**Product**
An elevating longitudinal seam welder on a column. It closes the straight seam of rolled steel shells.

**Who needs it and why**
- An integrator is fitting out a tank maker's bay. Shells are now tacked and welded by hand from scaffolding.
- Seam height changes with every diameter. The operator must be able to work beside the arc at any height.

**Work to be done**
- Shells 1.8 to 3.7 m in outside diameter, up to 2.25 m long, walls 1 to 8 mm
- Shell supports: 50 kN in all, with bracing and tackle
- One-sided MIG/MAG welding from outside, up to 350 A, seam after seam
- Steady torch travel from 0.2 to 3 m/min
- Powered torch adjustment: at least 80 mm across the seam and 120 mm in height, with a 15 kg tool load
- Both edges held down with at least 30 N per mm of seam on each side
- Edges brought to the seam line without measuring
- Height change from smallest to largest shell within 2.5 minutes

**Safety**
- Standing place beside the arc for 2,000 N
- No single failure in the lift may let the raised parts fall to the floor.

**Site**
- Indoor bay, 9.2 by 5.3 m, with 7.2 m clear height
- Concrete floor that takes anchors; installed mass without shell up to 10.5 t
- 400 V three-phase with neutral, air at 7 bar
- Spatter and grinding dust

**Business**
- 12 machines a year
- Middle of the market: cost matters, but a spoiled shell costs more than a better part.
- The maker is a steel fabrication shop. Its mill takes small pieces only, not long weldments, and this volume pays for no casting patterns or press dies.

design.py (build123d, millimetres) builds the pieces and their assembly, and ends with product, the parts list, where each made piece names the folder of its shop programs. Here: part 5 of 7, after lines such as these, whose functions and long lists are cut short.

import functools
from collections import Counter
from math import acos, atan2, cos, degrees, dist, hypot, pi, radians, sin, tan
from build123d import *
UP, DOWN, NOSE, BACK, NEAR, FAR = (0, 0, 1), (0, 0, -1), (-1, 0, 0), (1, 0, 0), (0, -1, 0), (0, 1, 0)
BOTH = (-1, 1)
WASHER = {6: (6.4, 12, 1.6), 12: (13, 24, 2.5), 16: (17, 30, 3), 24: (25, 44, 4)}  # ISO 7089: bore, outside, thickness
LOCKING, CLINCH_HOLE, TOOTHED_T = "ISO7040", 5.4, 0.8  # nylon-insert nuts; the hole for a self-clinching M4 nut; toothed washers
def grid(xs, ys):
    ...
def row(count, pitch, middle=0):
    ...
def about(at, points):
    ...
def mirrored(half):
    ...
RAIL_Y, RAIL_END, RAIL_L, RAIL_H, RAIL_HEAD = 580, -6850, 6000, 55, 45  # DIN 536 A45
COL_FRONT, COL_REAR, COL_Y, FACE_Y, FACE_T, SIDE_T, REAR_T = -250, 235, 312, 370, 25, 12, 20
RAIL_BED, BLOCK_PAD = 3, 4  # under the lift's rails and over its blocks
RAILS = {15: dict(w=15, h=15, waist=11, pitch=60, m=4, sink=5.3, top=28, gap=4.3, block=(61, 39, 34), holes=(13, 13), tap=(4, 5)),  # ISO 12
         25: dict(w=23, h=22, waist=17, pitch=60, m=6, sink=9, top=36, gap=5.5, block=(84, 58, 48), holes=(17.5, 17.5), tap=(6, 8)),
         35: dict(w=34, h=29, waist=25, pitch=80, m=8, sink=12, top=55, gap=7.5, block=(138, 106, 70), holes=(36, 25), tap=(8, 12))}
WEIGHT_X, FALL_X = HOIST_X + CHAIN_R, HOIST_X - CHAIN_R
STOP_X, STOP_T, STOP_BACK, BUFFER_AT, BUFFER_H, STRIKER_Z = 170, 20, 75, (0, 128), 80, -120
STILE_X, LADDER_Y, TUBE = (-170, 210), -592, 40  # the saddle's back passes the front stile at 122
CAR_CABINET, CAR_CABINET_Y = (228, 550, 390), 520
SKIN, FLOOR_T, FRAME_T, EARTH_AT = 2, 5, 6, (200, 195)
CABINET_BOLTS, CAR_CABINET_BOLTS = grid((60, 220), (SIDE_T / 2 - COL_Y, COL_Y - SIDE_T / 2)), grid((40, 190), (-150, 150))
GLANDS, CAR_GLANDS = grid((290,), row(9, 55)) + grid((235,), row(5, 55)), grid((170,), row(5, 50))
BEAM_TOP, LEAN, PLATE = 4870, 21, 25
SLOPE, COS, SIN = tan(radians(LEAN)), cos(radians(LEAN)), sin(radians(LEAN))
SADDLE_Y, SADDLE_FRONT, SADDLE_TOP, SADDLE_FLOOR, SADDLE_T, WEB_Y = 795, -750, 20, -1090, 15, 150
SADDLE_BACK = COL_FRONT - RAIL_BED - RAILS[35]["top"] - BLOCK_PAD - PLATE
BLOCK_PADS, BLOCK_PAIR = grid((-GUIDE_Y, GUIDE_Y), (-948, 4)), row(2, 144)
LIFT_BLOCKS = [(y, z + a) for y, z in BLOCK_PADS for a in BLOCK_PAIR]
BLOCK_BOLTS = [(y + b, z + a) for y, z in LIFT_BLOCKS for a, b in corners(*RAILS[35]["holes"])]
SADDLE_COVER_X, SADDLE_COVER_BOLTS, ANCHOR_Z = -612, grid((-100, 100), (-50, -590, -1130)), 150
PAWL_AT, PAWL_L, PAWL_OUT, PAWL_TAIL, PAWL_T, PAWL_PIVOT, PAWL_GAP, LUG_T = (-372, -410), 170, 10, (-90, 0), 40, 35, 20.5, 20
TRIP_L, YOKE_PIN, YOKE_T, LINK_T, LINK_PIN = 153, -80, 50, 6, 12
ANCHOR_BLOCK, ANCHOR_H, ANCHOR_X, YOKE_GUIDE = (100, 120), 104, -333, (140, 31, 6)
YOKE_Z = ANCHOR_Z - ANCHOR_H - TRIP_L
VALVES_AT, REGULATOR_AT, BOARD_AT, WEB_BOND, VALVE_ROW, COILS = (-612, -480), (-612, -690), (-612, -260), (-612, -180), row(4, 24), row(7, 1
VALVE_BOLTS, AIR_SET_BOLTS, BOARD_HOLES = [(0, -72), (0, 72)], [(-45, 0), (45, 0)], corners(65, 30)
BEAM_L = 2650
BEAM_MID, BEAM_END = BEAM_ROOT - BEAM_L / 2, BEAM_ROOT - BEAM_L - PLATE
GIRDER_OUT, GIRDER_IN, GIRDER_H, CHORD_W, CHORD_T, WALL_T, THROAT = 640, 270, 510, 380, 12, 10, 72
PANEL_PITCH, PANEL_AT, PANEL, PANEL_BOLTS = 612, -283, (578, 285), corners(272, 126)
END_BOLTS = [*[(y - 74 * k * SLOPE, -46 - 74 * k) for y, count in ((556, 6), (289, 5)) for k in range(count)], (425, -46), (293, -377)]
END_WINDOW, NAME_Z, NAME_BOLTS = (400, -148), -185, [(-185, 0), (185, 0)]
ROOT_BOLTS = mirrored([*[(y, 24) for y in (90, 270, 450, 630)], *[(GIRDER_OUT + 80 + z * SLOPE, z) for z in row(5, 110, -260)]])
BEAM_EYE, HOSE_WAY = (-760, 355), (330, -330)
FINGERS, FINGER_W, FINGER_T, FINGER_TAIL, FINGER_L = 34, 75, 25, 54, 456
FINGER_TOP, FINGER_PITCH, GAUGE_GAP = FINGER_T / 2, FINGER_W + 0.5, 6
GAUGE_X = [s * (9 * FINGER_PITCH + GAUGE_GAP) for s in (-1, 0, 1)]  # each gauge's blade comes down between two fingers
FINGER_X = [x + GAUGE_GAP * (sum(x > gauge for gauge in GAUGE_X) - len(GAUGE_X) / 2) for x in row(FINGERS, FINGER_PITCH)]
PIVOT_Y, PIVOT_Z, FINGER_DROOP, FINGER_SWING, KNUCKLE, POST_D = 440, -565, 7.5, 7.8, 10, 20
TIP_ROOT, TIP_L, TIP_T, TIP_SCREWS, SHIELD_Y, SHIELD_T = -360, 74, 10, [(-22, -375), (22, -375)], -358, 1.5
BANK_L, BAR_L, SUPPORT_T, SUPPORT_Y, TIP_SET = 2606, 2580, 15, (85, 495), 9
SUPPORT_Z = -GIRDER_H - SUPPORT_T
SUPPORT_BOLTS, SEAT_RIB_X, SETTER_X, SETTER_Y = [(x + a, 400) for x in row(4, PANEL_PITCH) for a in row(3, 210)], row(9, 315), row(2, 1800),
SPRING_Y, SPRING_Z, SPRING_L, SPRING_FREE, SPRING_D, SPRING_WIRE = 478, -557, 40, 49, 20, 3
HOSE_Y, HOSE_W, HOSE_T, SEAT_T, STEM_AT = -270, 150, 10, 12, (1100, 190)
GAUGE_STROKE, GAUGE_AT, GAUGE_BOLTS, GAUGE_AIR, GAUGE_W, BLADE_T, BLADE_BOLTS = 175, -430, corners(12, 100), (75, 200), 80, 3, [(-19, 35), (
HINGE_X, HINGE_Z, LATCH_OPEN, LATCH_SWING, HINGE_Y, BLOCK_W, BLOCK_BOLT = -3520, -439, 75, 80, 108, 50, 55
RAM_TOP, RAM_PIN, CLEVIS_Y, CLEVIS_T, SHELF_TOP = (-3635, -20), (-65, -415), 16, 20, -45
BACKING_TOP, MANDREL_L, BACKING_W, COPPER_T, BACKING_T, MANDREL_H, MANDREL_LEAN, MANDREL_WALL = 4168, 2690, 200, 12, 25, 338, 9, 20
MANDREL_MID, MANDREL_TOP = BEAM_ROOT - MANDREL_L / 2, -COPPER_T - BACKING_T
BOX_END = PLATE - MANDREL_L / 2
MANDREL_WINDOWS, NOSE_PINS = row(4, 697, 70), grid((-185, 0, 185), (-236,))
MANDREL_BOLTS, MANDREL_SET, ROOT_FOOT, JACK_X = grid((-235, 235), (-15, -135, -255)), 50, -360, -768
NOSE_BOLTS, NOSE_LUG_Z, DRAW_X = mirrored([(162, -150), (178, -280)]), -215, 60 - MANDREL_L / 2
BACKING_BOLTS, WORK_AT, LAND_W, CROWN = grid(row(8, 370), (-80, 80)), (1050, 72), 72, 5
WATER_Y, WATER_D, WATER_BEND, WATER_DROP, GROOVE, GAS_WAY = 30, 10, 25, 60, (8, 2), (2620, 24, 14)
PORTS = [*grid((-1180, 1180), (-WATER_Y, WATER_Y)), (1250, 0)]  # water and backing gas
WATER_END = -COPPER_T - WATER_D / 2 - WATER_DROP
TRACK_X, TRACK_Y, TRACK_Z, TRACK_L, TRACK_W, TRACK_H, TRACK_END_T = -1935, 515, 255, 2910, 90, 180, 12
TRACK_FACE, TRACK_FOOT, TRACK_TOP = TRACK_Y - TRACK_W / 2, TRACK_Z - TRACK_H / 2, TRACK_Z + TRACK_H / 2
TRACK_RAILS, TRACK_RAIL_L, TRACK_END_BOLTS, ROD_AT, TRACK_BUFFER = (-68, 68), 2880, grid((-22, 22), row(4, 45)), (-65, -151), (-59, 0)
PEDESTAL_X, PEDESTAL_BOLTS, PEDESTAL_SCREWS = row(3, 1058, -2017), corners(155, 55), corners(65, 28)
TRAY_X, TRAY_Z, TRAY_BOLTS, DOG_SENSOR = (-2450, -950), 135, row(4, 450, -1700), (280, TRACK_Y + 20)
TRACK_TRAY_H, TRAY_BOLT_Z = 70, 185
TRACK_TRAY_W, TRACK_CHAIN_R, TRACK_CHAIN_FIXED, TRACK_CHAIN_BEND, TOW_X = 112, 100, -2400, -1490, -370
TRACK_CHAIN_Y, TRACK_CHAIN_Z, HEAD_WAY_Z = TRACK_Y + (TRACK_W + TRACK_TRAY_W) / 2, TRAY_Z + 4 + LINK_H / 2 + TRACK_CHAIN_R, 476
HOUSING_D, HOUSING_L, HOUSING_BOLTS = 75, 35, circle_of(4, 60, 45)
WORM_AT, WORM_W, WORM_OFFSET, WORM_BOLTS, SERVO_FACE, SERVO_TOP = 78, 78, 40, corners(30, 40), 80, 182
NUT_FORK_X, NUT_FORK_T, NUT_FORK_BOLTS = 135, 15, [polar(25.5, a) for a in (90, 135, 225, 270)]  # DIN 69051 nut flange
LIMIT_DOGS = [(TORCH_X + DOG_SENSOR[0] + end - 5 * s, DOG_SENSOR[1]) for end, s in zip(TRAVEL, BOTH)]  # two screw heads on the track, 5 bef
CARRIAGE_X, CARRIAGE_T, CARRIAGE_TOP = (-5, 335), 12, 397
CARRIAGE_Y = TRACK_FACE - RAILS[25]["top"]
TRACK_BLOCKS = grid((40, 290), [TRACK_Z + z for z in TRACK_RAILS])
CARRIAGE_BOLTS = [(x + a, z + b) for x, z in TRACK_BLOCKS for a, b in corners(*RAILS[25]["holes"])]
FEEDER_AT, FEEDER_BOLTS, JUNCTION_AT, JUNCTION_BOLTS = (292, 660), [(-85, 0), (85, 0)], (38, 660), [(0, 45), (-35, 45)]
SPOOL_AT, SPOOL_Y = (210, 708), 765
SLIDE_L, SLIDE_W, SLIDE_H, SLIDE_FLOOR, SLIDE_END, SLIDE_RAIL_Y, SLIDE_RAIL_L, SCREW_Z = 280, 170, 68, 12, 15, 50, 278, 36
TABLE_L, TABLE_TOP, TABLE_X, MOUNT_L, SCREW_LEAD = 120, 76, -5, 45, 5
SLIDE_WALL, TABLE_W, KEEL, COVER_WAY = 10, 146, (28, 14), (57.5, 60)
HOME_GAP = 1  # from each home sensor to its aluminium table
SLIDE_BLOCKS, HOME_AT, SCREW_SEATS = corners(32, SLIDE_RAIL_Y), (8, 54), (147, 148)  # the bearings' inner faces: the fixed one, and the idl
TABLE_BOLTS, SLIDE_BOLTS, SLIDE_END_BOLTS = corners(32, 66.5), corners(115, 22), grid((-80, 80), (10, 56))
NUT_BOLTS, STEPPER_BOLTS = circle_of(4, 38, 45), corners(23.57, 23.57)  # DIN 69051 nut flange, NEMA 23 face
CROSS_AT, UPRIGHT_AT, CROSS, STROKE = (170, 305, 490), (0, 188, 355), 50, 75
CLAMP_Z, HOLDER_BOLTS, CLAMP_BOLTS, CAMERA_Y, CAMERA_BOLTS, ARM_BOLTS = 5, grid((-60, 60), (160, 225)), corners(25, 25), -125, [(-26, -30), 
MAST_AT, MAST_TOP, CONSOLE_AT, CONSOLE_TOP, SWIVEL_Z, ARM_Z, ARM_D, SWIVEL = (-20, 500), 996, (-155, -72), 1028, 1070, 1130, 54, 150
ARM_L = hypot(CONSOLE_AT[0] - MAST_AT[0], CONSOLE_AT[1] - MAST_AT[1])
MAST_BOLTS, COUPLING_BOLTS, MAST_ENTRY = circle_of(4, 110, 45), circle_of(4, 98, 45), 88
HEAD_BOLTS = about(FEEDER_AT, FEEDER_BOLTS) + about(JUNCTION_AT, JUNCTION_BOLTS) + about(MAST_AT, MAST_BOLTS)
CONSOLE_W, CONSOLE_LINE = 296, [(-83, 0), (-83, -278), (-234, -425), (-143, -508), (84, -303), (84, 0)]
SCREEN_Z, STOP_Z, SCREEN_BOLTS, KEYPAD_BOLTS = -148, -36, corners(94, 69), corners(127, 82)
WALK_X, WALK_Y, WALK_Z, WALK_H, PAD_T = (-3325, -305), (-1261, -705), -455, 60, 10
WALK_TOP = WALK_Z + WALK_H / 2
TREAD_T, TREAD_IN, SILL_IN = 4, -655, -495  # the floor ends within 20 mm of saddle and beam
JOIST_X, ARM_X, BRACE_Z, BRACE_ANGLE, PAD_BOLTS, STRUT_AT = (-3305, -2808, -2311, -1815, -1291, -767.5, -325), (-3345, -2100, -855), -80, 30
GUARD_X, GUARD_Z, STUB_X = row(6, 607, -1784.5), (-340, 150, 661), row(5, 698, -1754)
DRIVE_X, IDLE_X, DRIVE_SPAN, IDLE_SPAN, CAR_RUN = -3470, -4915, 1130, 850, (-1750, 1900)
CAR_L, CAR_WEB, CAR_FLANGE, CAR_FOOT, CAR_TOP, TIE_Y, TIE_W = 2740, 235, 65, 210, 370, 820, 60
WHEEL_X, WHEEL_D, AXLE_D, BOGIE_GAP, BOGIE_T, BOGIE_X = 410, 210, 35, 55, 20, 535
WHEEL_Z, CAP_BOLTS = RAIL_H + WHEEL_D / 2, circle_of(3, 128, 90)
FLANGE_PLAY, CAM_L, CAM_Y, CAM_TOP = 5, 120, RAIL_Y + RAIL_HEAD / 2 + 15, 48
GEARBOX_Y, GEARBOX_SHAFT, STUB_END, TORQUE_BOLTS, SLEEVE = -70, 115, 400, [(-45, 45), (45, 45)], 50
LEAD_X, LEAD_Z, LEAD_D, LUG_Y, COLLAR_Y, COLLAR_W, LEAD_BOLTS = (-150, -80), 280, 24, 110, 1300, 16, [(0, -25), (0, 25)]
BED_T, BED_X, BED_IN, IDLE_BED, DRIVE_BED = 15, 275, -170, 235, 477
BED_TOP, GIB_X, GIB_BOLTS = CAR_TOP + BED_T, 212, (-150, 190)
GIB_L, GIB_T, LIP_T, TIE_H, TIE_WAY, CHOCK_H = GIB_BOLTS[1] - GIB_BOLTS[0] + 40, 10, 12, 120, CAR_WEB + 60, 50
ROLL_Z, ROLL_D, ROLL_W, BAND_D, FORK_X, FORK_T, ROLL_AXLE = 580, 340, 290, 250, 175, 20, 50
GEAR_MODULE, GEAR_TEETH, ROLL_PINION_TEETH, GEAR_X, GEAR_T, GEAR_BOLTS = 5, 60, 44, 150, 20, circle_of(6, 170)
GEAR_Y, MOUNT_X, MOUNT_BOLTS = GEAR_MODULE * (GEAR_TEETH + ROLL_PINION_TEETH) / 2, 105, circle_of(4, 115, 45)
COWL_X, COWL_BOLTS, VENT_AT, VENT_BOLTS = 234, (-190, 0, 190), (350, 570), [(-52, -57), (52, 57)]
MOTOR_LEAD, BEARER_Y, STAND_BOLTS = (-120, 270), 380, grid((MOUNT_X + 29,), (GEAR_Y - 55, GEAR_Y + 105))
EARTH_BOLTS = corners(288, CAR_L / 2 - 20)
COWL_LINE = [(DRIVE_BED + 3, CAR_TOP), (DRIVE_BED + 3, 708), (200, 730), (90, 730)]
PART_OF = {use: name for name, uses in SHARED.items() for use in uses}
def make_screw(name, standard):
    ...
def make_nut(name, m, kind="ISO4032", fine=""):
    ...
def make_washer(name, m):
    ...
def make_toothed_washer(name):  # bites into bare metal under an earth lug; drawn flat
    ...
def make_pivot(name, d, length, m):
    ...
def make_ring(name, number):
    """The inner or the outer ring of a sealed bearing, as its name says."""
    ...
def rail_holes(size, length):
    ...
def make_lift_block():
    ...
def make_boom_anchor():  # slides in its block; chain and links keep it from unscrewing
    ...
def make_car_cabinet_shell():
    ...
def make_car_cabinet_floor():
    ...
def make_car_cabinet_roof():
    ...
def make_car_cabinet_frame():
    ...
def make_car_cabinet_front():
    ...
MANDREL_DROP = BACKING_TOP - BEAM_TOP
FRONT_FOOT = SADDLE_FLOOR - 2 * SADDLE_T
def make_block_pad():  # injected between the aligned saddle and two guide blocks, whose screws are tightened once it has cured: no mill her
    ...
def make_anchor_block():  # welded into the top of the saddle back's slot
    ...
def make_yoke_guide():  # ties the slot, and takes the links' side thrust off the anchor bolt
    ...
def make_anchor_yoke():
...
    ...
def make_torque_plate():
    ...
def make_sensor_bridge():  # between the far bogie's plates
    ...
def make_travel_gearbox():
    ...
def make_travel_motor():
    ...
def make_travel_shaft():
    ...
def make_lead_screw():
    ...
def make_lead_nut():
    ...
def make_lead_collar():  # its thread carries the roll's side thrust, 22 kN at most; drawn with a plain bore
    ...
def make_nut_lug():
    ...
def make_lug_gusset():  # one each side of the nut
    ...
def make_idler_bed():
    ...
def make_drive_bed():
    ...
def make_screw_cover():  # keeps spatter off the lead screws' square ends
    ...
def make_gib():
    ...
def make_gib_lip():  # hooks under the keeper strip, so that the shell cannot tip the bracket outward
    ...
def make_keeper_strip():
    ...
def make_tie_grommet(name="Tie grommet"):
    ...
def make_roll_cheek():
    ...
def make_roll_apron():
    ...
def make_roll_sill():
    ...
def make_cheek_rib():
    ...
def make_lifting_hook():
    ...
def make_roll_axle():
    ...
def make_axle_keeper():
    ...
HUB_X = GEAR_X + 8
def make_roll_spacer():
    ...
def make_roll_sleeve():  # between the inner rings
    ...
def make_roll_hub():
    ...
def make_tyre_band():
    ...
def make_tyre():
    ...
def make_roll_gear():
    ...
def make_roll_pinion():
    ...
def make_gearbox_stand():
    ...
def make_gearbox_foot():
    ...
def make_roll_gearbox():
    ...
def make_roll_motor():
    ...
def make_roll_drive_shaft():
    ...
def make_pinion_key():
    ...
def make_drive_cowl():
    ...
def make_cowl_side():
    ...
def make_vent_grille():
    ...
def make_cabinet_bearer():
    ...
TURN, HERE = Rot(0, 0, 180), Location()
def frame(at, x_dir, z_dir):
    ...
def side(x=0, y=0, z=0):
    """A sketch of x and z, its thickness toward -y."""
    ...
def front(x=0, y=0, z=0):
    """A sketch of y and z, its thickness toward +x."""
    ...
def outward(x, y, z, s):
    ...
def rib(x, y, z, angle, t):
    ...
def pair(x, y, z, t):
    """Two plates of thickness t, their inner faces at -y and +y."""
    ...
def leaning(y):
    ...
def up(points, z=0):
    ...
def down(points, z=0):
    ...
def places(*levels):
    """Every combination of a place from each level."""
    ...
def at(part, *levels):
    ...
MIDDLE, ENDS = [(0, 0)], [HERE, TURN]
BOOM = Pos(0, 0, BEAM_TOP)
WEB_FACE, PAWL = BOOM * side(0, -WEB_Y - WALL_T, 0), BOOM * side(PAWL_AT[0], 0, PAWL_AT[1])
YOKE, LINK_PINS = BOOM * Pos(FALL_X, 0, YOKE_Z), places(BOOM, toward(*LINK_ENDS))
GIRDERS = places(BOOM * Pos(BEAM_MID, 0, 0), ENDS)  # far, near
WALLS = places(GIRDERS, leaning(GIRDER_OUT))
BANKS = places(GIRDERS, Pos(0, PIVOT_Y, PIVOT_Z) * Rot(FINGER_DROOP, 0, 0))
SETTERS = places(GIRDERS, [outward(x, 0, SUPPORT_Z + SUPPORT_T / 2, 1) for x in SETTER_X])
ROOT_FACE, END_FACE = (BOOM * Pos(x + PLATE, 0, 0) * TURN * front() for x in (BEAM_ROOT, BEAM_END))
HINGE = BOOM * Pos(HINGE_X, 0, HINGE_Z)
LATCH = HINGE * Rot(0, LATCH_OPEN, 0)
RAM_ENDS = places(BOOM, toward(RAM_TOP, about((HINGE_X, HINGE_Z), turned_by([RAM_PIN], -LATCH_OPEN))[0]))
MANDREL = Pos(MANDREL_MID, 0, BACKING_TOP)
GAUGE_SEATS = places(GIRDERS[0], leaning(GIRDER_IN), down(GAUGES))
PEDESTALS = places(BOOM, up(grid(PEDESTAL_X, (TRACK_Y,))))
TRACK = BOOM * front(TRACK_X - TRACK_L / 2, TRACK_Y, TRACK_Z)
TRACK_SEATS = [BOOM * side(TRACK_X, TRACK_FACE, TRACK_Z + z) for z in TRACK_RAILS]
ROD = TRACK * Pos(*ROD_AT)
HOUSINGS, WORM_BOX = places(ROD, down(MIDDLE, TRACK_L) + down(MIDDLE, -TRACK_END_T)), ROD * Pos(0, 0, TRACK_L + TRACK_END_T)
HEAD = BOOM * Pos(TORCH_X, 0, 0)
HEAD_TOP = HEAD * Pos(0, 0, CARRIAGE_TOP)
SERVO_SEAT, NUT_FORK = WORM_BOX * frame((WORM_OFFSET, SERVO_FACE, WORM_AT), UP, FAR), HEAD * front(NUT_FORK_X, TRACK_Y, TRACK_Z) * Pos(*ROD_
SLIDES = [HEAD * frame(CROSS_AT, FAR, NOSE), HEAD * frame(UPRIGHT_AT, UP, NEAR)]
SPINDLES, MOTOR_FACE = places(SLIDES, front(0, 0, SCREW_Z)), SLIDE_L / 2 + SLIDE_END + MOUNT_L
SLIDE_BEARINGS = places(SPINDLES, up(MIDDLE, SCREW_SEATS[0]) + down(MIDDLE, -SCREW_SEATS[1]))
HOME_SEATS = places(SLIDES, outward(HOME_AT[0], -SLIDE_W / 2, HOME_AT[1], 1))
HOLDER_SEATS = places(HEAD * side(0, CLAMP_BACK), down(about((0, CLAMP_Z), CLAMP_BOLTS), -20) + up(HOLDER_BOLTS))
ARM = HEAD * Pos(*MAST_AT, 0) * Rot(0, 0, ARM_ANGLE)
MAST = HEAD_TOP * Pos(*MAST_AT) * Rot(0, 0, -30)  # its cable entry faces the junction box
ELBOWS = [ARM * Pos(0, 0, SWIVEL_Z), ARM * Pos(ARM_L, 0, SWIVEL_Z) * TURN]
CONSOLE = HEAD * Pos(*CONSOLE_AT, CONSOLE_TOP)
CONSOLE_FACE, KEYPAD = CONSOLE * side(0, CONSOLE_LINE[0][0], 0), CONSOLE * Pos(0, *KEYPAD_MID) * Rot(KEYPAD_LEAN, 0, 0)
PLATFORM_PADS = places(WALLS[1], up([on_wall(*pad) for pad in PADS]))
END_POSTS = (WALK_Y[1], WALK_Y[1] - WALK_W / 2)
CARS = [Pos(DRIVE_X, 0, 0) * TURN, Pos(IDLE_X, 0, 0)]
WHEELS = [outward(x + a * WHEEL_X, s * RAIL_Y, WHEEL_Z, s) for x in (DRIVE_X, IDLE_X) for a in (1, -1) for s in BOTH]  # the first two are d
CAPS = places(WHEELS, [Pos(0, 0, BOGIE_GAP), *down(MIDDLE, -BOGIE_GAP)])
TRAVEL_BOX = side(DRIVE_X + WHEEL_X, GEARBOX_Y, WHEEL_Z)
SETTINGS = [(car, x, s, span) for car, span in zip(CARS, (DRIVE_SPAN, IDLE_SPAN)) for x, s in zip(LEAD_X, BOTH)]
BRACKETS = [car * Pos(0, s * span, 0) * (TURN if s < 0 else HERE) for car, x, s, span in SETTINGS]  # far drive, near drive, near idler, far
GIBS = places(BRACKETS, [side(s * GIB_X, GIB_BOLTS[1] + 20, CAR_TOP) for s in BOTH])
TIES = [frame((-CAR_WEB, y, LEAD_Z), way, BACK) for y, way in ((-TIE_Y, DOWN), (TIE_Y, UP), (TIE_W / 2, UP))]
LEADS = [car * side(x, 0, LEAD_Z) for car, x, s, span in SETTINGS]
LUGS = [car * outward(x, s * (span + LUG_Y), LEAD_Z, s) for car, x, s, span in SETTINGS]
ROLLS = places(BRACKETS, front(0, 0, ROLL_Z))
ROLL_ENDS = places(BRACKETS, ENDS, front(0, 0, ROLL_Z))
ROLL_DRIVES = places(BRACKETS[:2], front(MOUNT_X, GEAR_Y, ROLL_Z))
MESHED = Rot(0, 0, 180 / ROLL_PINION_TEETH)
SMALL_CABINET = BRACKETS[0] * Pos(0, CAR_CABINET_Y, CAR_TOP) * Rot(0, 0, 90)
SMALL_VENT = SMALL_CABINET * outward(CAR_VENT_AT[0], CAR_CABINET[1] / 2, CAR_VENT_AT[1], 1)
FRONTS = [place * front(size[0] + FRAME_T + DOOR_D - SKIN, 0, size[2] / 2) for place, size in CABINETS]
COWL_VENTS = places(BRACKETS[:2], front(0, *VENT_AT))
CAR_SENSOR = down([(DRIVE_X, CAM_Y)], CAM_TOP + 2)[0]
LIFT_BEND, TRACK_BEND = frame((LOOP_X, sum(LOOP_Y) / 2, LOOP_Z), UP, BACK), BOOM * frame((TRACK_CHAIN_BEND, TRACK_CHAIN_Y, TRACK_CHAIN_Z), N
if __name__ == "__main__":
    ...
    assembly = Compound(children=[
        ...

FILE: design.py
        *[BOOM * frame((SADDLE_BACK + PLATE, y, z), UP, BACK) * make_block_pad() for y, z in BLOCK_PADS],  # Block pad
        *[BOOM * frame((COL_FRONT - RAIL_BED, y, z), UP, NOSE) * make_lift_block() for y, z in LIFT_BLOCKS],  # Lift block
        *at(make_screw("Lift block screw", "ISO4762 M8x30"), BOOM * front(SADDLE_BACK), down(BLOCK_BOLTS, 10)),  # Lift block screw
        BOOM * Pos(ANCHOR_X, 0, ANCHOR_Z - ANCHOR_H) * make_anchor_block(),  # Anchor block-1
        BOOM * Pos(SADDLE_BACK + PLATE + YOKE_GUIDE[1], 0, YOKE_Z - 110) * Rot(0, 0, 90) * make_yoke_guide(),  # Yoke guide-1
        BOOM * make_loop_arm(),  # Loop arm-1
        BOOM * rib(0, COL_Y + BUFFER_AT[1], 0, 0, STOP_T) * make_striker_rib(),  # Striker rib-1
        BOOM * front(2 * STOP_X - COL_REAR, COL_Y + BUFFER_AT[1], STRIKER_Z + STOP_T / 2) * make_striker_pad(),  # Striker pad-1
        BOOM * Pos(SADDLE_FRONT - 25, 0, FRONT_FOOT) * make_jack_block(),  # Jack block-1
        *at(make_screw("Jack screw", "ISO4026 M24x100"), down([(JACK_X, 0)], BACKING_TOP + ROOT_FOOT - 100)),  # Jack screw
        *[PAWL * Pos(0, 0, z) * make_pawl_lug() for z in (PAWL_GAP, -PAWL_GAP - LUG_T)],  # Pawl lug
        PAWL * Pos(0, 0, PAWL_GAP + LUG_T) * make_pivot("Pawl pivot", PAWL_PIVOT, 81, 24),  # Pawl pivot-1
        *at(make_nut("Pawl pivot nut", 24, LOCKING), PAWL, down(MIDDLE, -PAWL_GAP - LUG_T)),  # Pawl pivot nut
        WEB_FACE * Pos(*VALVES_AT) * make_valve_island(),  # Valve island-1
        WEB_FACE * Pos(*REGULATOR_AT) * make_clamp_regulator(),  # Clamp regulator-1
        *at(make_screw("Valve screw", "ISO4762 M5x35"), WEB_FACE, up(about(VALVES_AT, VALVE_BOLTS) + about(REGULATOR_AT, AIR_SET_BOLTS), 25)),  # Tip screw
        *at(make_board_standoff(), WEB_FACE, up(about(BOARD_AT, BOARD_HOLES))),  # Board standoff
        WEB_FACE * Pos(*BOARD_AT, 10) * make_valve_board(),  # Valve board-1
        *at(make_screw("Board screw", "ISO4762 M3x6"), WEB_FACE, up(about(BOARD_AT, BOARD_HOLES), 10 + BOARD_T)),  # Board screw
        ROOT_FACE * make_beam_flange(),  # Beam flange-1
        *at(make_screw("Beam bolt", "ISO4762 M16x30"), ROOT_FACE, up(ROOT_BOLTS, PLATE - 16)),  # Beam bolt
        GIRDERS[0] * Pos(0, 0, -CHORD_T) * make_track_girder_top(),  # Track girder top-1
        GIRDERS[1] * Pos(0, 0, -CHORD_T) * make_girder_top(),  # Girder top-1
        *at(make_girder_floor(), GIRDERS, Pos(0, 0, -GIRDER_H)),  # Girder floor
        GIRDERS[0] * leaning(GIRDER_IN) * make_gauge_wall(),  # Gauge wall-1
        GIRDERS[1] * leaning(GIRDER_IN) * make_trough_wall(),  # Trough wall-1
        WALLS[0] * Pos(0, 0, -WALL_T) * make_girder_wall(),  # Girder wall-1
        WALLS[1] * Pos(0, 0, -WALL_T) * make_platform_girder_wall(),  # Platform girder wall-1
        *at(make_girder_rib(), GIRDERS, [front(x - WALL_T / 2) for x in row(3, PANEL_PITCH)]),  # Girder rib
        *at(make_girder_end(), [GIRDERS[0] * front(-BEAM_L / 2), GIRDERS[1] * front(BEAM_L / 2 - 20)]),  # Girder end
        *at(make_beam_cover(), WALLS, up(PANELS)),  # Beam cover
        *at(make_screw("Beam cover screw", "ISO7380 M6x12"), WALLS, up(PANELS), up(PANEL_BOLTS, SKIN)),  # Beam cover screw
        *at(make_eye_bolt(), GIRDERS, up([BEAM_EYE])),  # Eye bolt
        *at(make_nut("Eye nut", 20), GIRDERS, down([BEAM_EYE], -CHORD_T)),  # Eye nut
        END_FACE * make_end_plate(),  # End plate-1
        *at(make_screw("End plate screw", "ISO4762 M12x30"), END_FACE, up(mirrored(END_BOLTS), PLATE - 12)),  # End plate screw
        END_FACE * Pos(0, NAME_Z, PLATE) * make_name_plate(),  # Name plate-1
        *at(make_screw("Name plate screw", "ISO7380 M6x12"), END_FACE * Pos(0, NAME_Z, PLATE), up(NAME_BOLTS, SKIN)),  # Beam cover screw
        *at(make_support_plate(), GIRDERS, Pos(0, 0, SUPPORT_Z)),  # Support plate
        *at(make_washer("Support washer", 12), GIRDERS, up(SUPPORT_BOLTS, CHORD_T - GIRDER_H)),  # Pedestal washer
        *at(make_screw("Support screw", "ISO4762 M12x30"), GIRDERS, up(SUPPORT_BOLTS, CHORD_T - GIRDER_H + WASHER[12][2])),  # End plate screw
        *at(make_setting_bracket(), GIRDERS, [frame((x - 30, SETTER_Y, CHORD_T - GIRDER_H), NEAR, BACK) for x in SETTER_X]),  # Setting bracket
        *at(make_setting_stud(), SETTERS, Pos(0, 0, SUPPORT_Y[1])),  # Setting stud
        *at(make_nut("Setting nut", 10, LOCKING), SETTERS, down(MIDDLE, SETTER_Y - 8) + up(MIDDLE, SETTER_Y)),  # Setting nut
        *at(make_seat_rib(), GIRDERS, [front(x - 5) for x in SEAT_RIB_X]),  # Seat rib
        *at(make_hose_seat(), BANKS, front(-BANK_L / 2, HOSE_Y, FINGER_TOP + HOSE_T + SEAT_T / 2)),  # Hose seat
        *at(make_knuckle_post(), GIRDERS, down(grid(FINGER_X, (PIVOT_Y,)), SUPPORT_Z)),  # Knuckle post
        *at(make_screw("Bank screw", "ISO10642 M8x30"), GIRDERS, up(grid(FINGER_X, (PIVOT_Y,)), -GIRDER_H)),  # Bank screw
        *at(make_knuckle_bar(), GIRDERS, front(-BANK_L / 2, PIVOT_Y, PIVOT_Z)),  # Knuckle bar
        *at(make_bar_stop_pin(), GIRDERS, [outward(x, PIVOT_Y, PIVOT_Z, 1) for x in BAR_STOPS]),  # Bar stop pin
        *at(make_hose_back(), GIRDERS),  # Hose back
        *at(make_nut("Stem nut", 12), GIRDERS, up([STEM_AT], -GIRDER_H)),  # Stem nut
        *at(make_finger_spring(), GIRDERS, up(grid(FINGER_X, (SPRING_Y,)), SPRING_Z)),  # Finger spring
        *at(make_hinge_block(), HINGE, pair(0, HINGE_Y, 0, BLOCK_W)),  # Hinge block
        *[HINGE * outward(0, s * HINGE_Y, 0, s) * make_hinge_bush() for s in BOTH],  # Hinge bush
        *at(make_screw("Hinge bolt", "ISO4762 M20x50"), END_FACE, up(HINGE_BOLTS, PLATE + 30)),  # Hinge bolt
        BOOM * Pos(BEAM_END, 0, SHELF_TOP - 15) * make_ram_shelf(),  # Ram shelf-1
        *at(make_ram_ear(), BOOM, pair(RAM_TOP[0], CLEVIS_Y, RAM_TOP[1], CLEVIS_T)),  # Ram ear
        MANDREL * front(MANDREL_L / 2) * make_mandrel_root(),  # Mandrel root-1
        *at(make_washer("Mandrel washer", 24), MANDREL * front(MANDREL_L / 2), down(MANDREL_BOLTS)),  # Mandrel washer
        *at(make_screw("Mandrel bolt", "ISO4017 M24x55"), MANDREL * front(MANDREL_L / 2), down(MANDREL_BOLTS, -WASHER[24][2])),  # Mandrel bolt
        MANDREL * Pos(0, 0, MANDREL_TOP - PLATE) * make_mandrel_top(),  # Mandrel top-1
        MANDREL * Pos(0, 0, -MANDREL_H) * make_mandrel_floor(),  # Mandrel floor-1
        *[MANDREL * Pos(0, s * 120, (MANDREL_TOP - MANDREL_H) / 2) * Rot(s * MANDREL_LEAN, 0, 0) * side(0, MANDREL_WALL / 2) * make_mandrel_side() for s in BOTH],  # Mandrel side
        MANDREL * front(-MANDREL_L / 2 - PLATE) * make_mandrel_nose(),  # Mandrel nose-1
        MANDREL * front(-MANDREL_L / 2) * make_nose_flange(),  # Nose flange-1
        MANDREL * front(-MANDREL_L / 2, 0, NOSE_LUG_Z) * make_nose_lug(),  # Nose lug-1
        *at(make_washer("Nose washer", 16), MANDREL * front(BOX_END), up(NOSE_BOLTS)),  # Nose washer
        *at(make_screw("Nose bolt", "ISO4017 M16x50"), MANDREL * front(BOX_END), up(NOSE_BOLTS, WASHER[16][2])),  # Nose bolt

        *at(make_screw("Draw bolt", "ISO4017 M24x150"), MANDREL, down([(DRAW_X, 0)], -MANDREL_H)),  # Draw bolt
        *at(make_nose_pin(), MANDREL * front(-MANDREL_L / 2), down(NOSE_PINS)),  # Nose pin
        MANDREL * Pos(0, 0, MANDREL_TOP) * make_backing_bar(),  # Backing bar-1
        *at(make_cooling_tube(), MANDREL, up(PORTS[:2], -COPPER_T - WATER_D / 2)),  # Cooling tube
        MANDREL * Pos(0, 0, -COPPER_T) * make_backing_insert(),  # Backing insert-1
        *at(make_screw("Backing screw", "ISO10642 M8x50"), MANDREL, up(BACKING_BOLTS, -CROWN)),  # Backing screw
        *at(make_water_union(), MANDREL, down(PORTS[:-1], WATER_END)),  # Water union
        *at(make_backing_fitting(), MANDREL, down(PORTS[-1:], MANDREL_TOP)),  # Backing fitting
        *at(make_work_terminal(), MANDREL, down([WORK_AT], MANDREL_TOP)),  # Work terminal
        *at(make_gauge_cylinder(), GAUGE_SEATS),  # Gauge cylinder
        *at(make_screw("Gauge screw", "ISO4762 M5x45"), GAUGE_SEATS, up(about((0, 120), GAUGE_BOLTS), 36)),  # Gauge screw
        *at(make_pedestal_foot(), PEDESTALS),  # Pedestal foot
        *at(make_pedestal_post(), PEDESTALS, Pos(0, 0, 10)),  # Pedestal post
        *at(make_pedestal_rib(), PEDESTALS, ENDS, rib(35, 0, 10, 0, 10)),  # Pedestal rib
        *at(make_pedestal_head(), PEDESTALS, Pos(0, 0, TRACK_FOOT - 10)),  # Pedestal head
        *at(make_washer("Pedestal washer", 12), PEDESTALS, up(PEDESTAL_BOLTS, 10)),  # Pedestal washer
        *at(make_screw("Pedestal screw", "ISO4762 M12x30"), PEDESTALS, up(PEDESTAL_BOLTS, 10 + WASHER[12][2])),  # End plate screw
        *at(make_screw("Track screw", "ISO4762 M8x20"), PEDESTALS, down(PEDESTAL_SCREWS, TRACK_FOOT - 10)),  # Track screw
        TRACK * make_track(),  # Track-1
        TRACK * Pos(0, 0, -TRACK_END_T) * make_track_end(),  # Track end-1
        TRACK * Pos(0, 0, TRACK_L) * make_drive_plate(),  # Drive plate-1
        *at(make_screw("Track end screw", "ISO4762 M8x30"), TRACK, down(TRACK_END_BOLTS, -TRACK_END_T) + up(TRACK_END_BOLTS, TRACK_L + TRACK_END_T)),  # Lift block screw
        *at(make_track_buffer(), TRACK, up([TRACK_BUFFER]) + down([TRACK_BUFFER], TRACK_L)),  # Track buffer
        *at(make_spindle_housing(), HOUSINGS),  # Spindle housing
        *at(make_ring("Spindle outer ring", 3204), HOUSINGS),  # Spindle outer ring
        *at(make_screw("Housing screw", "ISO4762 M5x45"), HOUSINGS, up(HOUSING_BOLTS, HOUSING_L)),  # Gauge screw
        WORM_BOX * make_carriage_gearbox(),  # Carriage gearbox-1
        SERVO_SEAT * make_carriage_servo(),  # Carriage servo-1
        *at(make_screw("Worm box screw", "ISO4762 M6x25"), WORM_BOX, down(WORM_BOLTS, -TRACK_END_T)),  # Track rail screw
        *at(make_screw("Limit dog", "ISO4762 M8x20"), BOOM, up(LIMIT_DOGS, TRACK_TOP)),  # Track screw
        *at(make_track_rail(), TRACK_SEATS),  # Track rail
        *at(make_screw("Track rail screw", "ISO4762 M6x25"), TRACK_SEATS, up(grid(rail_holes(25, TRACK_RAIL_L), (0,)), RAILS[25]["h"] - RAILS[25]["sink"])),  # Track rail screw
        BOOM * front(TRAY_X[0], TRACK_CHAIN_Y, TRAY_Z) * make_track_tray(),  # Track tray-1
        *[BOOM * outward(x, TRACK_Y + TRACK_W / 2 + 4, TRAY_BOLT_Z, 1) * make_screw("Tray screw", "ISO10642 M6x20") for x in TRAY_BOLTS],  # Slide base screw
        *[BOOM * front(WALK_X[0], y, WALK_Z) * make_stringer() for y in WALK_Y],  # Stringer
        *[BOOM * side(x, WALK_Y[1] - TUBE / 2, WALK_Z) * make_joist() for x in JOIST_X],  # Joist
        BOOM * side(ARM_X[0], pad_face(WALK_Z), WALK_Z) * make_front_outrigger(),  # Front outrigger-1
        *[BOOM * side(x, pad_face(WALK_Z), WALK_Z) * make_outrigger() for x in ARM_X[1:]],  # Outrigger
        BOOM * Pos(ARM_X[0], pad_face(BRACE_Z), BRACE_Z) * Rot(BRACE_ANGLE, 0, 0) * side() * make_platform_brace(),  # Platform brace-1
        BOOM * Pos(SADDLE_FRONT - 10, *STRUT_AT) * Rot(-BRACE_ANGLE, 0, 0) * side(0, 30) * make_platform_strut(),  # Platform strut-1
        *at(make_screw("Strut bolt", "ISO4762 M16x40"), BOOM * front(SADDLE_FRONT), down([STRUT_AT], -20)),  # Strut bolt
        *at(make_platform_pad(), PLATFORM_PADS),  # Platform pad
        *at(make_screw("Platform screw", "ISO4762 M10x20"), PLATFORM_PADS, up(PAD_BOLTS, PAD_T)),  # Platform screw
        *[BOOM * Pos(WALK_X[0] + x, 0, WALK_TOP) * make_tread_plate() for x in (0, TREAD_L)],  # Tread plate
        *[BOOM * side(x, SILL_IN, WALK_Z) * make_sill_bearer() for x in JOIST_X[1:5]],  # Sill bearer
        BOOM * Pos(0, 0, WALK_TOP) * make_tread_sill(),  # Tread sill-1
        *at(make_guard_stub(), BOOM, up(grid(STUB_X, WALK_Y[:1]) + grid(GUARD_X[:1], WALK_Y), WALK_TOP + TREAD_T)),  # Guard stub
        *[BOOM * front(GUARD_X[0] - TUBE / 2, WALK_Y[0], z) * make_guard_rail() for z in GUARD_Z[::2]],  # Guard rail
        *[BOOM * side(GUARD_X[0], WALK_Y[1] + TUBE / 2, z) * make_end_rail() for z in GUARD_Z[::2]],  # End rail
        *at(make_guard_post(), BOOM, up(grid(GUARD_X, WALK_Y[:1]) + grid(GUARD_X[:1], END_POSTS), GUARD_Z[0] + TUBE / 2)),  # Guard post
        *[BOOM * front(x + TUBE / 2, WALK_Y[0], GUARD_Z[1]) * make_knee_rail() for x in GUARD_X[:-1]],  # Knee rail
        *[BOOM * side(GUARD_X[0], y - TUBE / 2, GUARD_Z[1]) * make_end_knee_rail() for y in END_POSTS],  # End knee rail

        PAWL * Pos(0, 0, -PAWL_T / 2) * Rot(0, 0, -PAWL_OUT) * make_pawl(),  # Pawl-1
        BOOM * Pos(FALL_X, 0, ANCHOR_Z) * make_boom_anchor(),  # Boom anchor-1
        YOKE * front(-YOKE_T / 2) * make_anchor_yoke(),  # Anchor yoke-1
        YOKE * make_trip_spring(),  # Trip spring-1
        *[LINK_PINS[0] * frame((0, y, 0), UP, FAR) * make_pawl_link() for y in (-PAWL_GAP - LINK_T, PAWL_GAP)],  # Pawl link
        *at(make_pivot("Link pivot", LINK_PIN, 53, 10), LINK_PINS, side(0, -PAWL_GAP - LINK_T)),  # Link pivot
        *at(make_nut("Link nut", 10, LOCKING), LINK_PINS, outward(0, PAWL_GAP + LINK_T, 0, 1)),  # Setting nut
        *at(make_finger(), BANKS, [side(x, FINGER_TAIL) for x in FINGER_X]),  # Finger
        *at(make_hose_shield(), BANKS, [front(x - FINGER_W / 2) for x in FINGER_X]),  # Hose shield
        *at(make_finger_tip(), BANKS, [side(x, TIP_ROOT, FINGER_TOP - FINGER_T - TIP_T / 2) for x in FINGER_X]),  # Finger tip
        *at(make_screw("Tip screw", "ISO4762 M5x35"), BANKS, up(grid(FINGER_X, (0,))), up(TIP_SCREWS, FINGER_TOP + SHIELD_T)),  # Tip screw
        *at(make_hose_face(), GIRDERS),  # Hose face
        LATCH * front() * make_latch_plate(),  # Latch plate-1
        *at(make_latch_rib(), LATCH, pair(0, CLEVIS_Y, 0, CLEVIS_T)),  # Latch rib
        LATCH * side() * make_latch_trunnion(),  # Latch trunnion-1
        RAM_ENDS[0] * make_latch_cylinder(),  # Latch cylinder-1
        RAM_ENDS[1] * make_latch_rod(),  # Latch rod-1
        *at(make_pivot("Ram pivot", 20, 72, 16), RAM_ENDS, side(0, -CLEVIS_Y - CLEVIS_T)),  # Ram pivot
        *at(make_nut("Ram pivot nut", 16, LOCKING), RAM_ENDS, outward(0, CLEVIS_Y + CLEVIS_T, 0, 1)),  # Ram pivot nut
        *at(make_gauge_rod(), GAUGE_SEATS),  # Gauge rod
        *[GIRDERS[0] * front(x - BLADE_T / 2, GAUGE_STROKE * SIN, MANDREL_DROP + GAUGE_STROKE * COS) * make_gauge_blade() for x in GAUGE_X],  # Gauge blade
        *at(make_screw("Blade screw", "ISO7380 M4x8"), GAUGE_SEATS, front(-GAUGE_W / 2), down(BLADE_BOLTS, -BLADE_T)),  # Vent screw
        TRACK_BEND * make_track_chain(),  # Track chain-1

        HEAD * side(0, CARRIAGE_Y) * make_carriage_plate(),  # Carriage plate-1
        HEAD * front(CARRIAGE_X[0], CARRIAGE_Y + 15, TRACK_Z) * make_carriage_rib(),  # Carriage rib-1
        HEAD_TOP * Pos(0, 0, -CARRIAGE_T) * make_carriage_top(),  # Carriage top-1
        HEAD * front(CROSS_AT[0]) * make_carriage_arm(),  # Carriage arm-1
        *[HEAD * side(x, TRACK_FACE, z) * make_track_block() for x, z in TRACK_BLOCKS],  # Track block
        *at(make_screw("Carriage screw", "ISO4762 M6x16"), HEAD * side(0, CARRIAGE_Y), up(CARRIAGE_BOLTS, CARRIAGE_T - 3)),  # Head screw
        *at(make_track_sensor(), HEAD, down([DOG_SENSOR], TRACK_TOP + 10)),  # Track sensor
        *at(make_nut("Track sensor nut", 12, "ISO4035", "x1"), HEAD_TOP, down([DOG_SENSOR], -CARRIAGE_T)),  # Track sensor nut
        HEAD_TOP * side(-10, JUNCTION_AT[1] - 40) * make_chain_bracket(),  # Chain bracket-1
        HEAD_TOP * front(TOW_X - 15, TRACK_CHAIN_Y, -CARRIAGE_T - TOW_H / 2) * make_tow_arm(),  # Tow arm-1
        HEAD * side(SPOOL_AT[0], SPOOL_Y + 10, SPOOL_AT[1]) * make_spool_stand(),  # Spool stand-1
        HEAD * side(SPOOL_AT[0], SPOOL_Y, SPOOL_AT[1]) * make_wire_spool(),  # Wire spool-1
        *at(make_screw("Spool screw", "ISO4762 M12x30"), HEAD * outward(SPOOL_AT[0], SPOOL_Y + 10, SPOOL_AT[1], 1)),  # End plate screw
        HEAD_TOP * Pos(*FEEDER_AT) * make_wire_feeder(),  # Wire feeder-1
        HEAD_TOP * Pos(*JUNCTION_AT) * make_junction_box(),  # Junction box-1
        NUT_FORK * make_nut_fork(),  # Nut fork-1
        *at(make_spindle_nut(), NUT_FORK, down(MIDDLE)),  # Spindle nut
        *at(make_screw("Spindle nut screw", "ISO4762 M6x20"), NUT_FORK, down(NUT_FORK_BOLTS, -10)),  # Camera screw
        *at(make_screw("Head screw", "ISO4762 M6x16"), HEAD_TOP, up(HEAD_BOLTS, 8)),  # Head screw
        HEAD_TOP * Pos(*MAST_AT) * make_mast_foot(),  # Mast foot-1
        MAST * Pos(0, 0, 8) * make_mast(),  # Mast-1
        MAST * outward(0, ARM_D / 2, MAST_ENTRY, 1) * make_mast_grommet(),  # Mast grommet-1
        ARM * Pos(0, 0, MAST_TOP - 8) * make_mast_head(),  # Mast head-1
        *at(make_mast_rib(), [HEAD_TOP * Pos(*MAST_AT, 8), ARM * down(MIDDLE, MAST_TOP - 8)[0]], [rib(0, 0, 0, a, 5) for a in range(0, 360, 90)]),  # Mast rib
        ARM * Pos(0, 0, MAST_TOP) * make_mast_swivel(),  # Mast swivel-1
        *at(make_screw("Swivel screw", "ISO4762 M6x16"), ARM, up(MAST_BOLTS, MAST_TOP + 8) + up(about((ARM_L, 0), COUPLING_BOLTS), CONSOLE_TOP + 8)),  # Head screw
        ROD * make_carriage_spindle(),  # Carriage spindle-1
        *at(make_ring("Spindle inner ring", 3204), HOUSINGS),  # Spindle inner ring
        ROD * Pos(0, 0, TRACK_L) * make_spindle_lock_nut(),  # Spindle lock nut-1
        ROD * Pos(0, 0, WORM_Z) * make_spindle_key(),  # Spindle key-1
        ROD * Pos(0, 0, WORM_Z) * make_worm_wheel(),  # Worm wheel-1
        *at(make_slide_body(), SLIDES, front(-SLIDE_L / 2)),  # Slide body
        *at(make_screw("Slide base screw", "ISO10642 M6x20"), SLIDES, up(SLIDE_BOLTS, SLIDE_FLOOR)),  # Slide base screw
        *at(make_slide_end(), SLIDES, ENDS, front(SLIDE_L / 2)),  # Slide end
        *at(make_screw("Slide end screw", "ISO4762 M5x25"), SLIDES, ENDS, front(SLIDE_L / 2), up(SLIDE_END_BOLTS, SLIDE_END)),  # Slide end screw
        *at(make_ring("Slide outer ring", 6001), SLIDE_BEARINGS),  # Slide outer ring
        *at(make_slide_rail(), SLIDES, up(grid((0,), (-SLIDE_RAIL_Y, SLIDE_RAIL_Y)), SLIDE_FLOOR)),  # Slide rail
        *at(make_screw("Slide rail screw", "ISO4762 M4x20"), SLIDES, up(grid(rail_holes(15, SLIDE_RAIL_L), (-SLIDE_RAIL_Y, SLIDE_RAIL_Y)), SLIDE_FLOOR + RAILS[15]["h"] - RAILS[15]["sink"])),  # Slide rail screw
        *at(make_slide_cover(), SLIDES, Pos(0, 0, SLIDE_H)),  # Slide cover
        *at(make_screw("Slide cover screw", "ISO7380 M4x8"), SLIDES, up(SLIDE_COVER_BOLTS, SLIDE_H + SKIN)),  # Vent screw
        *at(make_track_sensor("Home sensor"), HOME_SEATS, up(MIDDLE, (SLIDE_W - TABLE_W) / 2 - HOME_GAP)),  # Track sensor
        *at(make_nut("Home sensor nut", 12, "ISO4035", "x1"), HOME_SEATS, down(MIDDLE)),  # Track sensor nut
        *at(make_motor_mount(), SPINDLES, Pos(0, 0, MOTOR_FACE - MOUNT_L)),  # Motor mount
        *at(make_slide_motor(), SPINDLES, Pos(0, 0, MOTOR_FACE)),  # Slide motor
        *at(make_screw("Slide motor screw", "ISO4762 M4x60"), SPINDLES, up(STEPPER_BOLTS, MOTOR_FACE + 5)),  # Slide motor screw
        *at(make_ball_screw(), SPINDLES),  # Ball screw
        *at(make_ring("Slide inner ring", 6001), SLIDE_BEARINGS),  # Slide inner ring
        *at(make_screw_lock_nut(), SPINDLES, Pos(0, 0, SLIDE_L / 2 + SLIDE_END)),  # Screw lock nut
        *at(make_slide_coupling(), SPINDLES, Pos(0, 0, SCREW_SEATS[0] + 17)),  # Slide coupling
        *at(make_slide_motor_shaft(), SPINDLES, Pos(0, 0, MOTOR_FACE)),  # Slide motor shaft
        *at(make_slide_table(), SLIDES, front(TABLE_X - TABLE_L / 2)),  # Slide table
        *at(make_slide_block(), SLIDES, up(SLIDE_BLOCKS, SLIDE_FLOOR)),  # Slide block
        *at(make_screw("Slide block screw", "ISO4762 M4x16"), SLIDES, up(SLIDE_BLOCK_BOLTS, BLOCK_TOP + 12)),  # Slide block screw
        *at(make_ball_nut(), SPINDLES, Pos(0, 0, TABLE_X + TABLE_L / 2)),  # Ball nut
        *at(make_screw("Ball nut screw", "ISO4762 M5x12"), SPINDLES, up(NUT_BOLTS, TABLE_X + TABLE_L / 2 + 4.5)),  # Ball nut screw
        *at(make_screw("Table screw", "ISO4762 M6x25"), SLIDES, up(TABLE_BOLTS, TABLE_TOP + CARRIAGE_T)),  # Track rail screw
        HEAD * front(KNEE_X - CARRIAGE_T) * make_knee_side(),  # Knee side-1
        HEAD * side(0, UPRIGHT_AT[1] + CARRIAGE_T) * make_knee_front(),  # Knee front-1
        HEAD * side(0, TOOL_Y) * make_tool_plate(),  # Tool plate-1
        HEAD * side(0, TOOL_Y - CARRIAGE_T) * make_torch_plate(),  # Torch plate-1
        *at(make_screw("Holder screw", "ISO4762 M6x30"), HOLDER_SEATS),  # Holder screw
        HEAD * side(0, CLAMP_BACK, CLAMP_Z) * make_torch_holder(),  # Torch holder-1
        HEAD * Pos(0, 0, TORCH_TIP) * make_torch(),  # Torch-1
        HEAD * Pos(0, 0, TORCH_TIP) * make_torch_nozzle(),  # Torch nozzle-1
        *[HEAD * TURN * front(34.95, 0, CLAMP_Z + z) * make_screw("Torch set screw", "ISO4026 M8x16") for z in (-20, 20)],  # Pinion set screw
        HEAD * Pos(0, 0, CLAMP_Z - 50) * make_camera_arm(),  # Camera arm-1
        *at(make_screw("Camera screw", "ISO4762 M6x20"), HEAD, down(ARM_BOLTS + about((0, CAMERA_Y), CAMERA_BOLTS), CLAMP_Z - 50)),  # Camera screw
        HEAD * Pos(0, CAMERA_Y, CLAMP_Z - 40) * make_seam_camera(),  # Seam camera-1
        *at(make_arm_elbow(), ELBOWS),  # Arm elbow
        *at(make_elbow_cap(), ELBOWS, Location(ELBOW_SLANT)),  # Elbow cap
        *at(make_screw("Elbow set screw", "ISO4026 M8x16"), ELBOWS, Pos(45, 0, ARM_Z - SWIVEL_Z + ARM_D / 2 + 10)),  # Pinion set screw
        ARM * front(25, 0, ARM_Z) * make_console_arm(),  # Console arm-1
        ARM * Pos(ARM_L, 0, CONSOLE_TOP) * TURN * make_console_swivel(),  # Console swivel-1
        CONSOLE * Pos(0, 0, -8) * make_console_top(),  # Console top-1
        CONSOLE * front(-CONSOLE_W / 2) * make_console_front(),  # Console front-1
        CONSOLE * front(-CONSOLE_W / 2) * make_console_back(),  # Console back-1
        *[CONSOLE * front(x) * make_console_side() for x in (-CONSOLE_W / 2 - SKIN, CONSOLE_W / 2)],  # Console side
        CONSOLE_FACE * Pos(0, SCREEN_Z) * make_touch_panel(),  # Touch panel-1
        CONSOLE_FACE * Pos(0, SCREEN_Z, 2) * make_touch_glass(),  # Touch glass-1
        *at(make_nut("Console nut", 4, "CLINCH"), places(CONSOLE_FACE * Pos(0, SCREEN_Z), down(SCREEN_BOLTS, -SKIN)) + places(KEYPAD, down(KEYPAD_BOLTS, -SKIN))),  # Vent nut
        *at(make_screw("Console screw", "ISO7380 M4x8"), places(CONSOLE_FACE * Pos(0, SCREEN_Z), up(SCREEN_BOLTS, 4)) + places(KEYPAD, up(KEYPAD_BOLTS, SKIN))),  # Vent screw
        KEYPAD * make_keypad(),  # Keypad-1

        *at(make_car_beam(), CARS, ENDS, frame((CAR_WEB, -CAR_L / 2, (CAR_FOOT + CAR_TOP) / 2), UP, FAR)),  # Car beam
        *at(make_car_tie(), CARS, TIES),  # Car tie
        *at(make_keeper_strip(), CARS, ENDS, side(CAR_WEB - 5, CAR_L / 2, CAR_TOP - GIB_T / 2)),  # Keeper strip
        *at(make_bogie_plate(), CARS, up(grid((0,), (-RAIL_Y, RAIL_Y))), pair(0, BOGIE_GAP, 0, BOGIE_T)),  # Bogie plate
        *at(make_wheel_guard(), CARS, up(grid((0,), (-RAIL_Y, RAIL_Y))), ENDS, side(0, BOGIE_GAP)),  # Wheel guard
        *at(make_screw("Earth bolt", "ISO4017 M8x20"), CARS, up(EARTH_BOLTS, CAR_TOP)),  # Earth bolt
        *at(make_toothed_washer("Earth washer"), CARS, down(EARTH_BOLTS, CAR_TOP - 8)),  # Earth washer
        *at(make_nut("Earth nut", 8, LOCKING), CARS, down(EARTH_BOLTS, CAR_TOP - 8 - TOOTHED_T)),  # Shelf nut
        *at(make_bearing_cap(), CAPS),  # Bearing cap
        *at(make_screw("Cap screw", "ISO10642 M10x30"), CAPS, up(CAP_BOLTS, CAP_H)),  # Gearbox screw
        *at(make_ring("Wheel outer ring", 2207), CAPS),  # Wheel outer ring
        *at(make_ring("Wheel inner ring", 2207), CAPS),  # Wheel inner ring
        *at(make_rail_wheel(), WHEELS),  # Rail wheel
        *at(make_wheel_key(), WHEELS),  # Wheel key
        *at(make_wheel_axle(), WHEELS[2:]),  # Wheel axle
        *at(make_driven_axle(), WHEELS[:2]),  # Driven axle
        TRAVEL_BOX * Pos(0, 0, GEARBOX_SHAFT - SLEEVE) * make_short_torque_tube(),  # Short torque tube-1
        *at(make_long_torque_tube(), TRAVEL_BOX, down(MIDDLE, SLEEVE - GEARBOX_SHAFT)),  # Long torque tube
        *[Pos(DRIVE_X + WHEEL_X, middle + s * y, WHEEL_Z) * make_torque_pin() for middle, y in ((GEARBOX_Y, GEARBOX_SHAFT - SLEEVE / 2), (0, STUB_END + SLEEVE / 2)) for s in BOTH],  # Torque pin
        TRAVEL_BOX * make_travel_shaft(),  # Travel shaft-1
        TRAVEL_BOX * make_travel_gearbox(),  # Travel gearbox-1
        *at(make_travel_motor(), TRAVEL_BOX, down([(75, 170)])),  # Travel motor
        TRAVEL_BOX * Pos(0, 0, 55) * make_torque_plate(),  # Torque plate-1
        *at(make_screw("Torque screw", "ISO4762 M10x25"), TRAVEL_BOX, up(TORQUE_BOLTS, 65)),  # Torque screw
        side(DRIVE_X, RAIL_Y + BOGIE_GAP, CAM_TOP + 32) * make_sensor_bridge(),  # Sensor bridge-1
        *at(make_track_sensor("Car sensor"), CAR_SENSOR),  # Track sensor
        *at(make_nut("Car sensor nut", 12, "ISO4035", "x1"), CAR_SENSOR, down(MIDDLE, -35)),  # Track sensor nut
        *at(make_tie_grommet(), CARS[0], TIES, side(0, 0, TIE_WAY)),  # Tie grommet
        *at(make_lead_screw(), LEADS),  # Lead screw
        *[lead * Pos(0, 0, z - COLLAR_W / 2) * make_lead_collar() for lead, (_, _, s, _) in zip(LEADS, SETTINGS) for z in (*row(2, COLLAR_W + 8.4, 4 - TIE_W / 2), -s * (COLLAR_Y + COLLAR_W / 2))],  # Lead collar

        *at(make_nut_lug(), LUGS),  # Nut lug
        *at(make_lug_gusset(), LUGS, [frame((x + 6, 0, 20), UP, NOSE) for x in row(2, 64)]),  # Lug gusset
        *at(make_lead_nut(), LUGS, Pos(0, 0, 20)),  # Lead nut
        *at(make_screw("Lead nut screw", "ISO4762 M6x20"), LUGS, up(LEAD_BOLTS, 25)),  # Camera screw
        *at(make_gib(), GIBS, Pos(0, -GIB_T / 2)),  # Gib
        *at(make_gib_lip(), GIBS, Pos(0, -GIB_T - LIP_T / 2)),  # Gib lip
        *at(make_screw("Gib bolt", "ISO4017 M12x40"), BRACKETS, up(grid((-GIB_X, GIB_X), GIB_BOLTS), BED_TOP)),  # Gib bolt
        *at(make_roll_cheek(), ROLLS, [Pos(0, 0, FORK_X), Pos(0, 0, -FORK_X - FORK_T)]),  # Roll cheek
        *at(make_roll_sill(), BRACKETS, front(-FORK_X, -147, BED_TOP + 40)),  # Roll sill
        *at(make_cheek_rib(), BRACKETS, ENDS, rib(FORK_X + FORK_T, 0, BED_TOP, 0, 12)),  # Cheek rib
        *at(make_lifting_hook(), BRACKETS, ENDS, rib(FORK_X + FORK_T, 0, ROLL_Z + 105, 0, 12)),  # Lifting hook
        *at(make_roll_axle(), ROLLS, Pos(0, 0, -FORK_X - FORK_T)),  # Roll axle
        *at(make_axle_keeper(), ROLL_ENDS, Pos(0, 0, FORK_X + FORK_T)),  # Axle keeper
        *at(make_screw("Keeper bolt", "ISO4017 M12x25"), ROLL_ENDS, Pos(0, 0, FORK_X + FORK_T + 8)),  # Keeper bolt
        *at(make_roll_spacer(), ROLL_ENDS, Pos(0, 0, HUB_X)),  # Roll spacer
        *at(make_roll_sleeve(), ROLLS, Pos(0, 0, 20 - HUB_X)),  # Roll sleeve
        *at(make_ring("Roll inner ring", 6210), ROLL_ENDS, Pos(0, 0, HUB_X - 20)),  # Roll inner ring
        *at(make_ring("Roll outer ring", 6210), ROLL_ENDS, Pos(0, 0, HUB_X - 20)),  # Roll outer ring
        *at(make_roll_hub(), ROLL_ENDS, Pos(0, 0, HUB_X)),  # Roll hub
        *at(make_tyre_band(), ROLLS),  # Tyre band
        *at(make_tyre(), ROLLS),  # Tyre
        *at(make_roll_gear(), ROLLS[:2], Pos(0, 0, GEAR_X)),  # Roll gear
        *at(make_screw("Gear screw", "ISO10642 M10x35"), ROLLS[:2], up(GEAR_BOLTS, GEAR_X + GEAR_T)),  # Gear screw
        *at(make_idler_bed(), BRACKETS[2:], Pos(0, 0, CAR_TOP)),  # Idler bed
        BRACKETS[2] * Pos(0, 0, CAR_TOP) * make_screw_cover(),  # Screw cover-1
        *at(make_roll_apron(), ROLLS[2:], Pos(0, 0, -FORK_X)),  # Roll apron
        *at(make_drive_bed(), BRACKETS[:2], Pos(0, 0, CAR_TOP)),  # Drive bed
        *at(make_gearbox_stand(), ROLL_DRIVES),  # Gearbox stand
        *at(make_gearbox_foot(), BRACKETS[:2], side(MOUNT_X + 27, GEAR_Y + 130, BED_TOP + 6)),  # Gearbox foot
        *at(make_screw("Gearbox foot screw", "ISO4762 M10x25"), BRACKETS[:2], up(STAND_BOLTS, BED_TOP + 12)),  # Torque screw
        *at(make_tie_grommet("Bed grommet"), BRACKETS[:2], up([MOTOR_LEAD], BED_TOP)),  # Tie grommet
        *at(make_roll_gearbox(), ROLL_DRIVES),  # Roll gearbox
        *at(make_roll_motor(), ROLL_DRIVES, frame((145, -75, -60), FAR, DOWN)),  # Roll motor
        *at(make_screw("Gearbox screw", "ISO10642 M10x30"), ROLL_DRIVES, up(MOUNT_BOLTS, 12)),  # Gearbox screw
        *at(make_drive_cowl(), BRACKETS[:2], front(-COWL_X)),  # Drive cowl
        *at(make_cowl_side(), BRACKETS[:2], [front(COWL_X), front(-COWL_X - 3)]),  # Cowl side
        *at(make_screw("Cowl screw", "ISO7380 M6x12"), BRACKETS[:2], [outward(x, COWL_LINE[0][0], CAR_TOP + BED_T / 2, 1) for x in COWL_BOLTS]),  # Beam cover screw
        *at(make_vent_grille(), [*places(COWL_VENTS, [Pos(0, 0, COWL_X + 3), Pos(0, 0, -COWL_X - 3 - SKIN)]), SMALL_VENT]),  # Vent grille
        *at(make_nut("Vent nut", 4, "CLINCH"), places(COWL_VENTS, down(VENT_BOLTS, COWL_X) + up(VENT_BOLTS, -COWL_X)) + places(SMALL_VENT, down(VENT_BOLTS, -SKIN))),  # Vent nut
        *at(make_screw("Vent screw", "ISO7380 M4x8"), places(COWL_VENTS, up(VENT_BOLTS, COWL_X + 3 + SKIN) + down(VENT_BOLTS, -COWL_X - 3 - SKIN)) + places(SMALL_VENT, up(VENT_BOLTS, SKIN))),  # Vent screw
        *at(make_roll_drive_shaft(), ROLL_DRIVES, MESHED),  # Roll drive shaft
        *at(make_pinion_key(), ROLL_DRIVES, MESHED * Pos(0, 0, 40)),  # Pinion key
        *at(make_roll_pinion(), ROLL_DRIVES, MESHED * Pos(0, 0, GEAR_X - MOUNT_X)),  # Roll pinion
        *at(make_screw("Pinion set screw", "ISO4026 M8x16"), ROLL_DRIVES, MESHED * outward(0, 33.5, GEAR_X - MOUNT_X - 15, 1)),  # Pinion set screw
        *[BRACKETS[0] * side(y, CAR_CABINET_Y + CAR_CABINET[0], CAR_TOP - 7.5) * make_cabinet_bearer() for x, y in CAR_CABINET_BOLTS[:2]],  # Cabinet bearer
        SMALL_CABINET * make_car_cabinet_floor(),  # Car cabinet floor-1
        SMALL_CABINET * Pos(0, 0, FLOOR_T) * make_car_cabinet_shell(),  # Car cabinet shell-1
        SMALL_CABINET * Pos(0, 0, CAR_CABINET[2] - SKIN) * make_car_cabinet_roof(),  # Car cabinet roof-1
        SMALL_CABINET * front(CAR_CABINET[0]) * make_car_cabinet_frame(),  # Car cabinet frame-1
        FRONTS[1] * make_car_cabinet_front(),  # Car cabinet front-1
    ])

    COPIES, USES, COUNT = {}, {}, Counter()
    for copy in assembly.children:
        listed_as = PART_OF.get(copy.label, copy.label)
        COUNT[listed_as] += 1
        copy_name = f"{listed_as}-{COUNT[listed_as]}"
        COPIES[copy_name] = copy
        USES.setdefault(copy.label, []).append(copy_name)
    KINDS = list(USES)

    def each(*kinds, unit=0, of=1):
        """The copies of these kinds that belong to one of several like units."""
        lists = [kind if isinstance(kind, list) else [kind] if kind in COPIES else USES[kind] for kind in kinds]
        return [name for names in lists for name in names[unit * len(names) // of:(unit + 1) * len(names) // of]]

    def run(first, last):
        return KINDS[KINDS.index(first):KINDS.index(last) + 1]

    def spot(place, *point):
        return [round(v, 3) for v in (place * Pos(*point or (0, 0, 0))).position]

    def heading(place, way=UP):
        return [round(v, 6) for v in (place * Pos(*way)).position - place.position]

    @functools.cache
    def room(name):
        return COPIES[name].bounding_box(optimal=False)

    def joined(how, firsts, *seconds):
        """A join wherever a copy of the first kinds lies against one of the others."""
        meet = lambda a, b: all(p < q + 0.6 for p, q in zip([*a.min, *b.min], [*b.max, *a.max]))
        return [[a, b, how] for a in each(*firsts.split(", ")) for b in each(*seconds) if meet(room(a), room(b))]

    def hinge(name, on, place, axis=UP, **more):
        return {"name": name, "type": "hinge", "on": on, "moves": name, "at": spot(place), "axis": heading(place, axis), **more}

    def slide(name, on, place, axis, ends, **more):
        return {**hinge(name, on, place, axis, **more), "type": "slide", "range": list(ends)}

    # ------------------------------------------------------------ what moves as one
    SIDES, SLIDE_NAMES, CAR_NAMES = ("far", "near"), ("cross slide", "torch slide"), ("drive car", "idler car")
    STATIONS = ("far drive", "near drive", "near idler", "far idler")
    FINGER_NAMES = [f"{name} finger {k + 1}" for name in SIDES for k in range(FINGERS)]
    CAR_ELECTRICS = {"Cabinet screw": 4, "Gland": len(GLANDS), "Din rail": 3, "Din rail screw": 6, "Din rail nut": 6, "Terminal row": 2, "Drive breaker": 1, "Car inverter": 0}
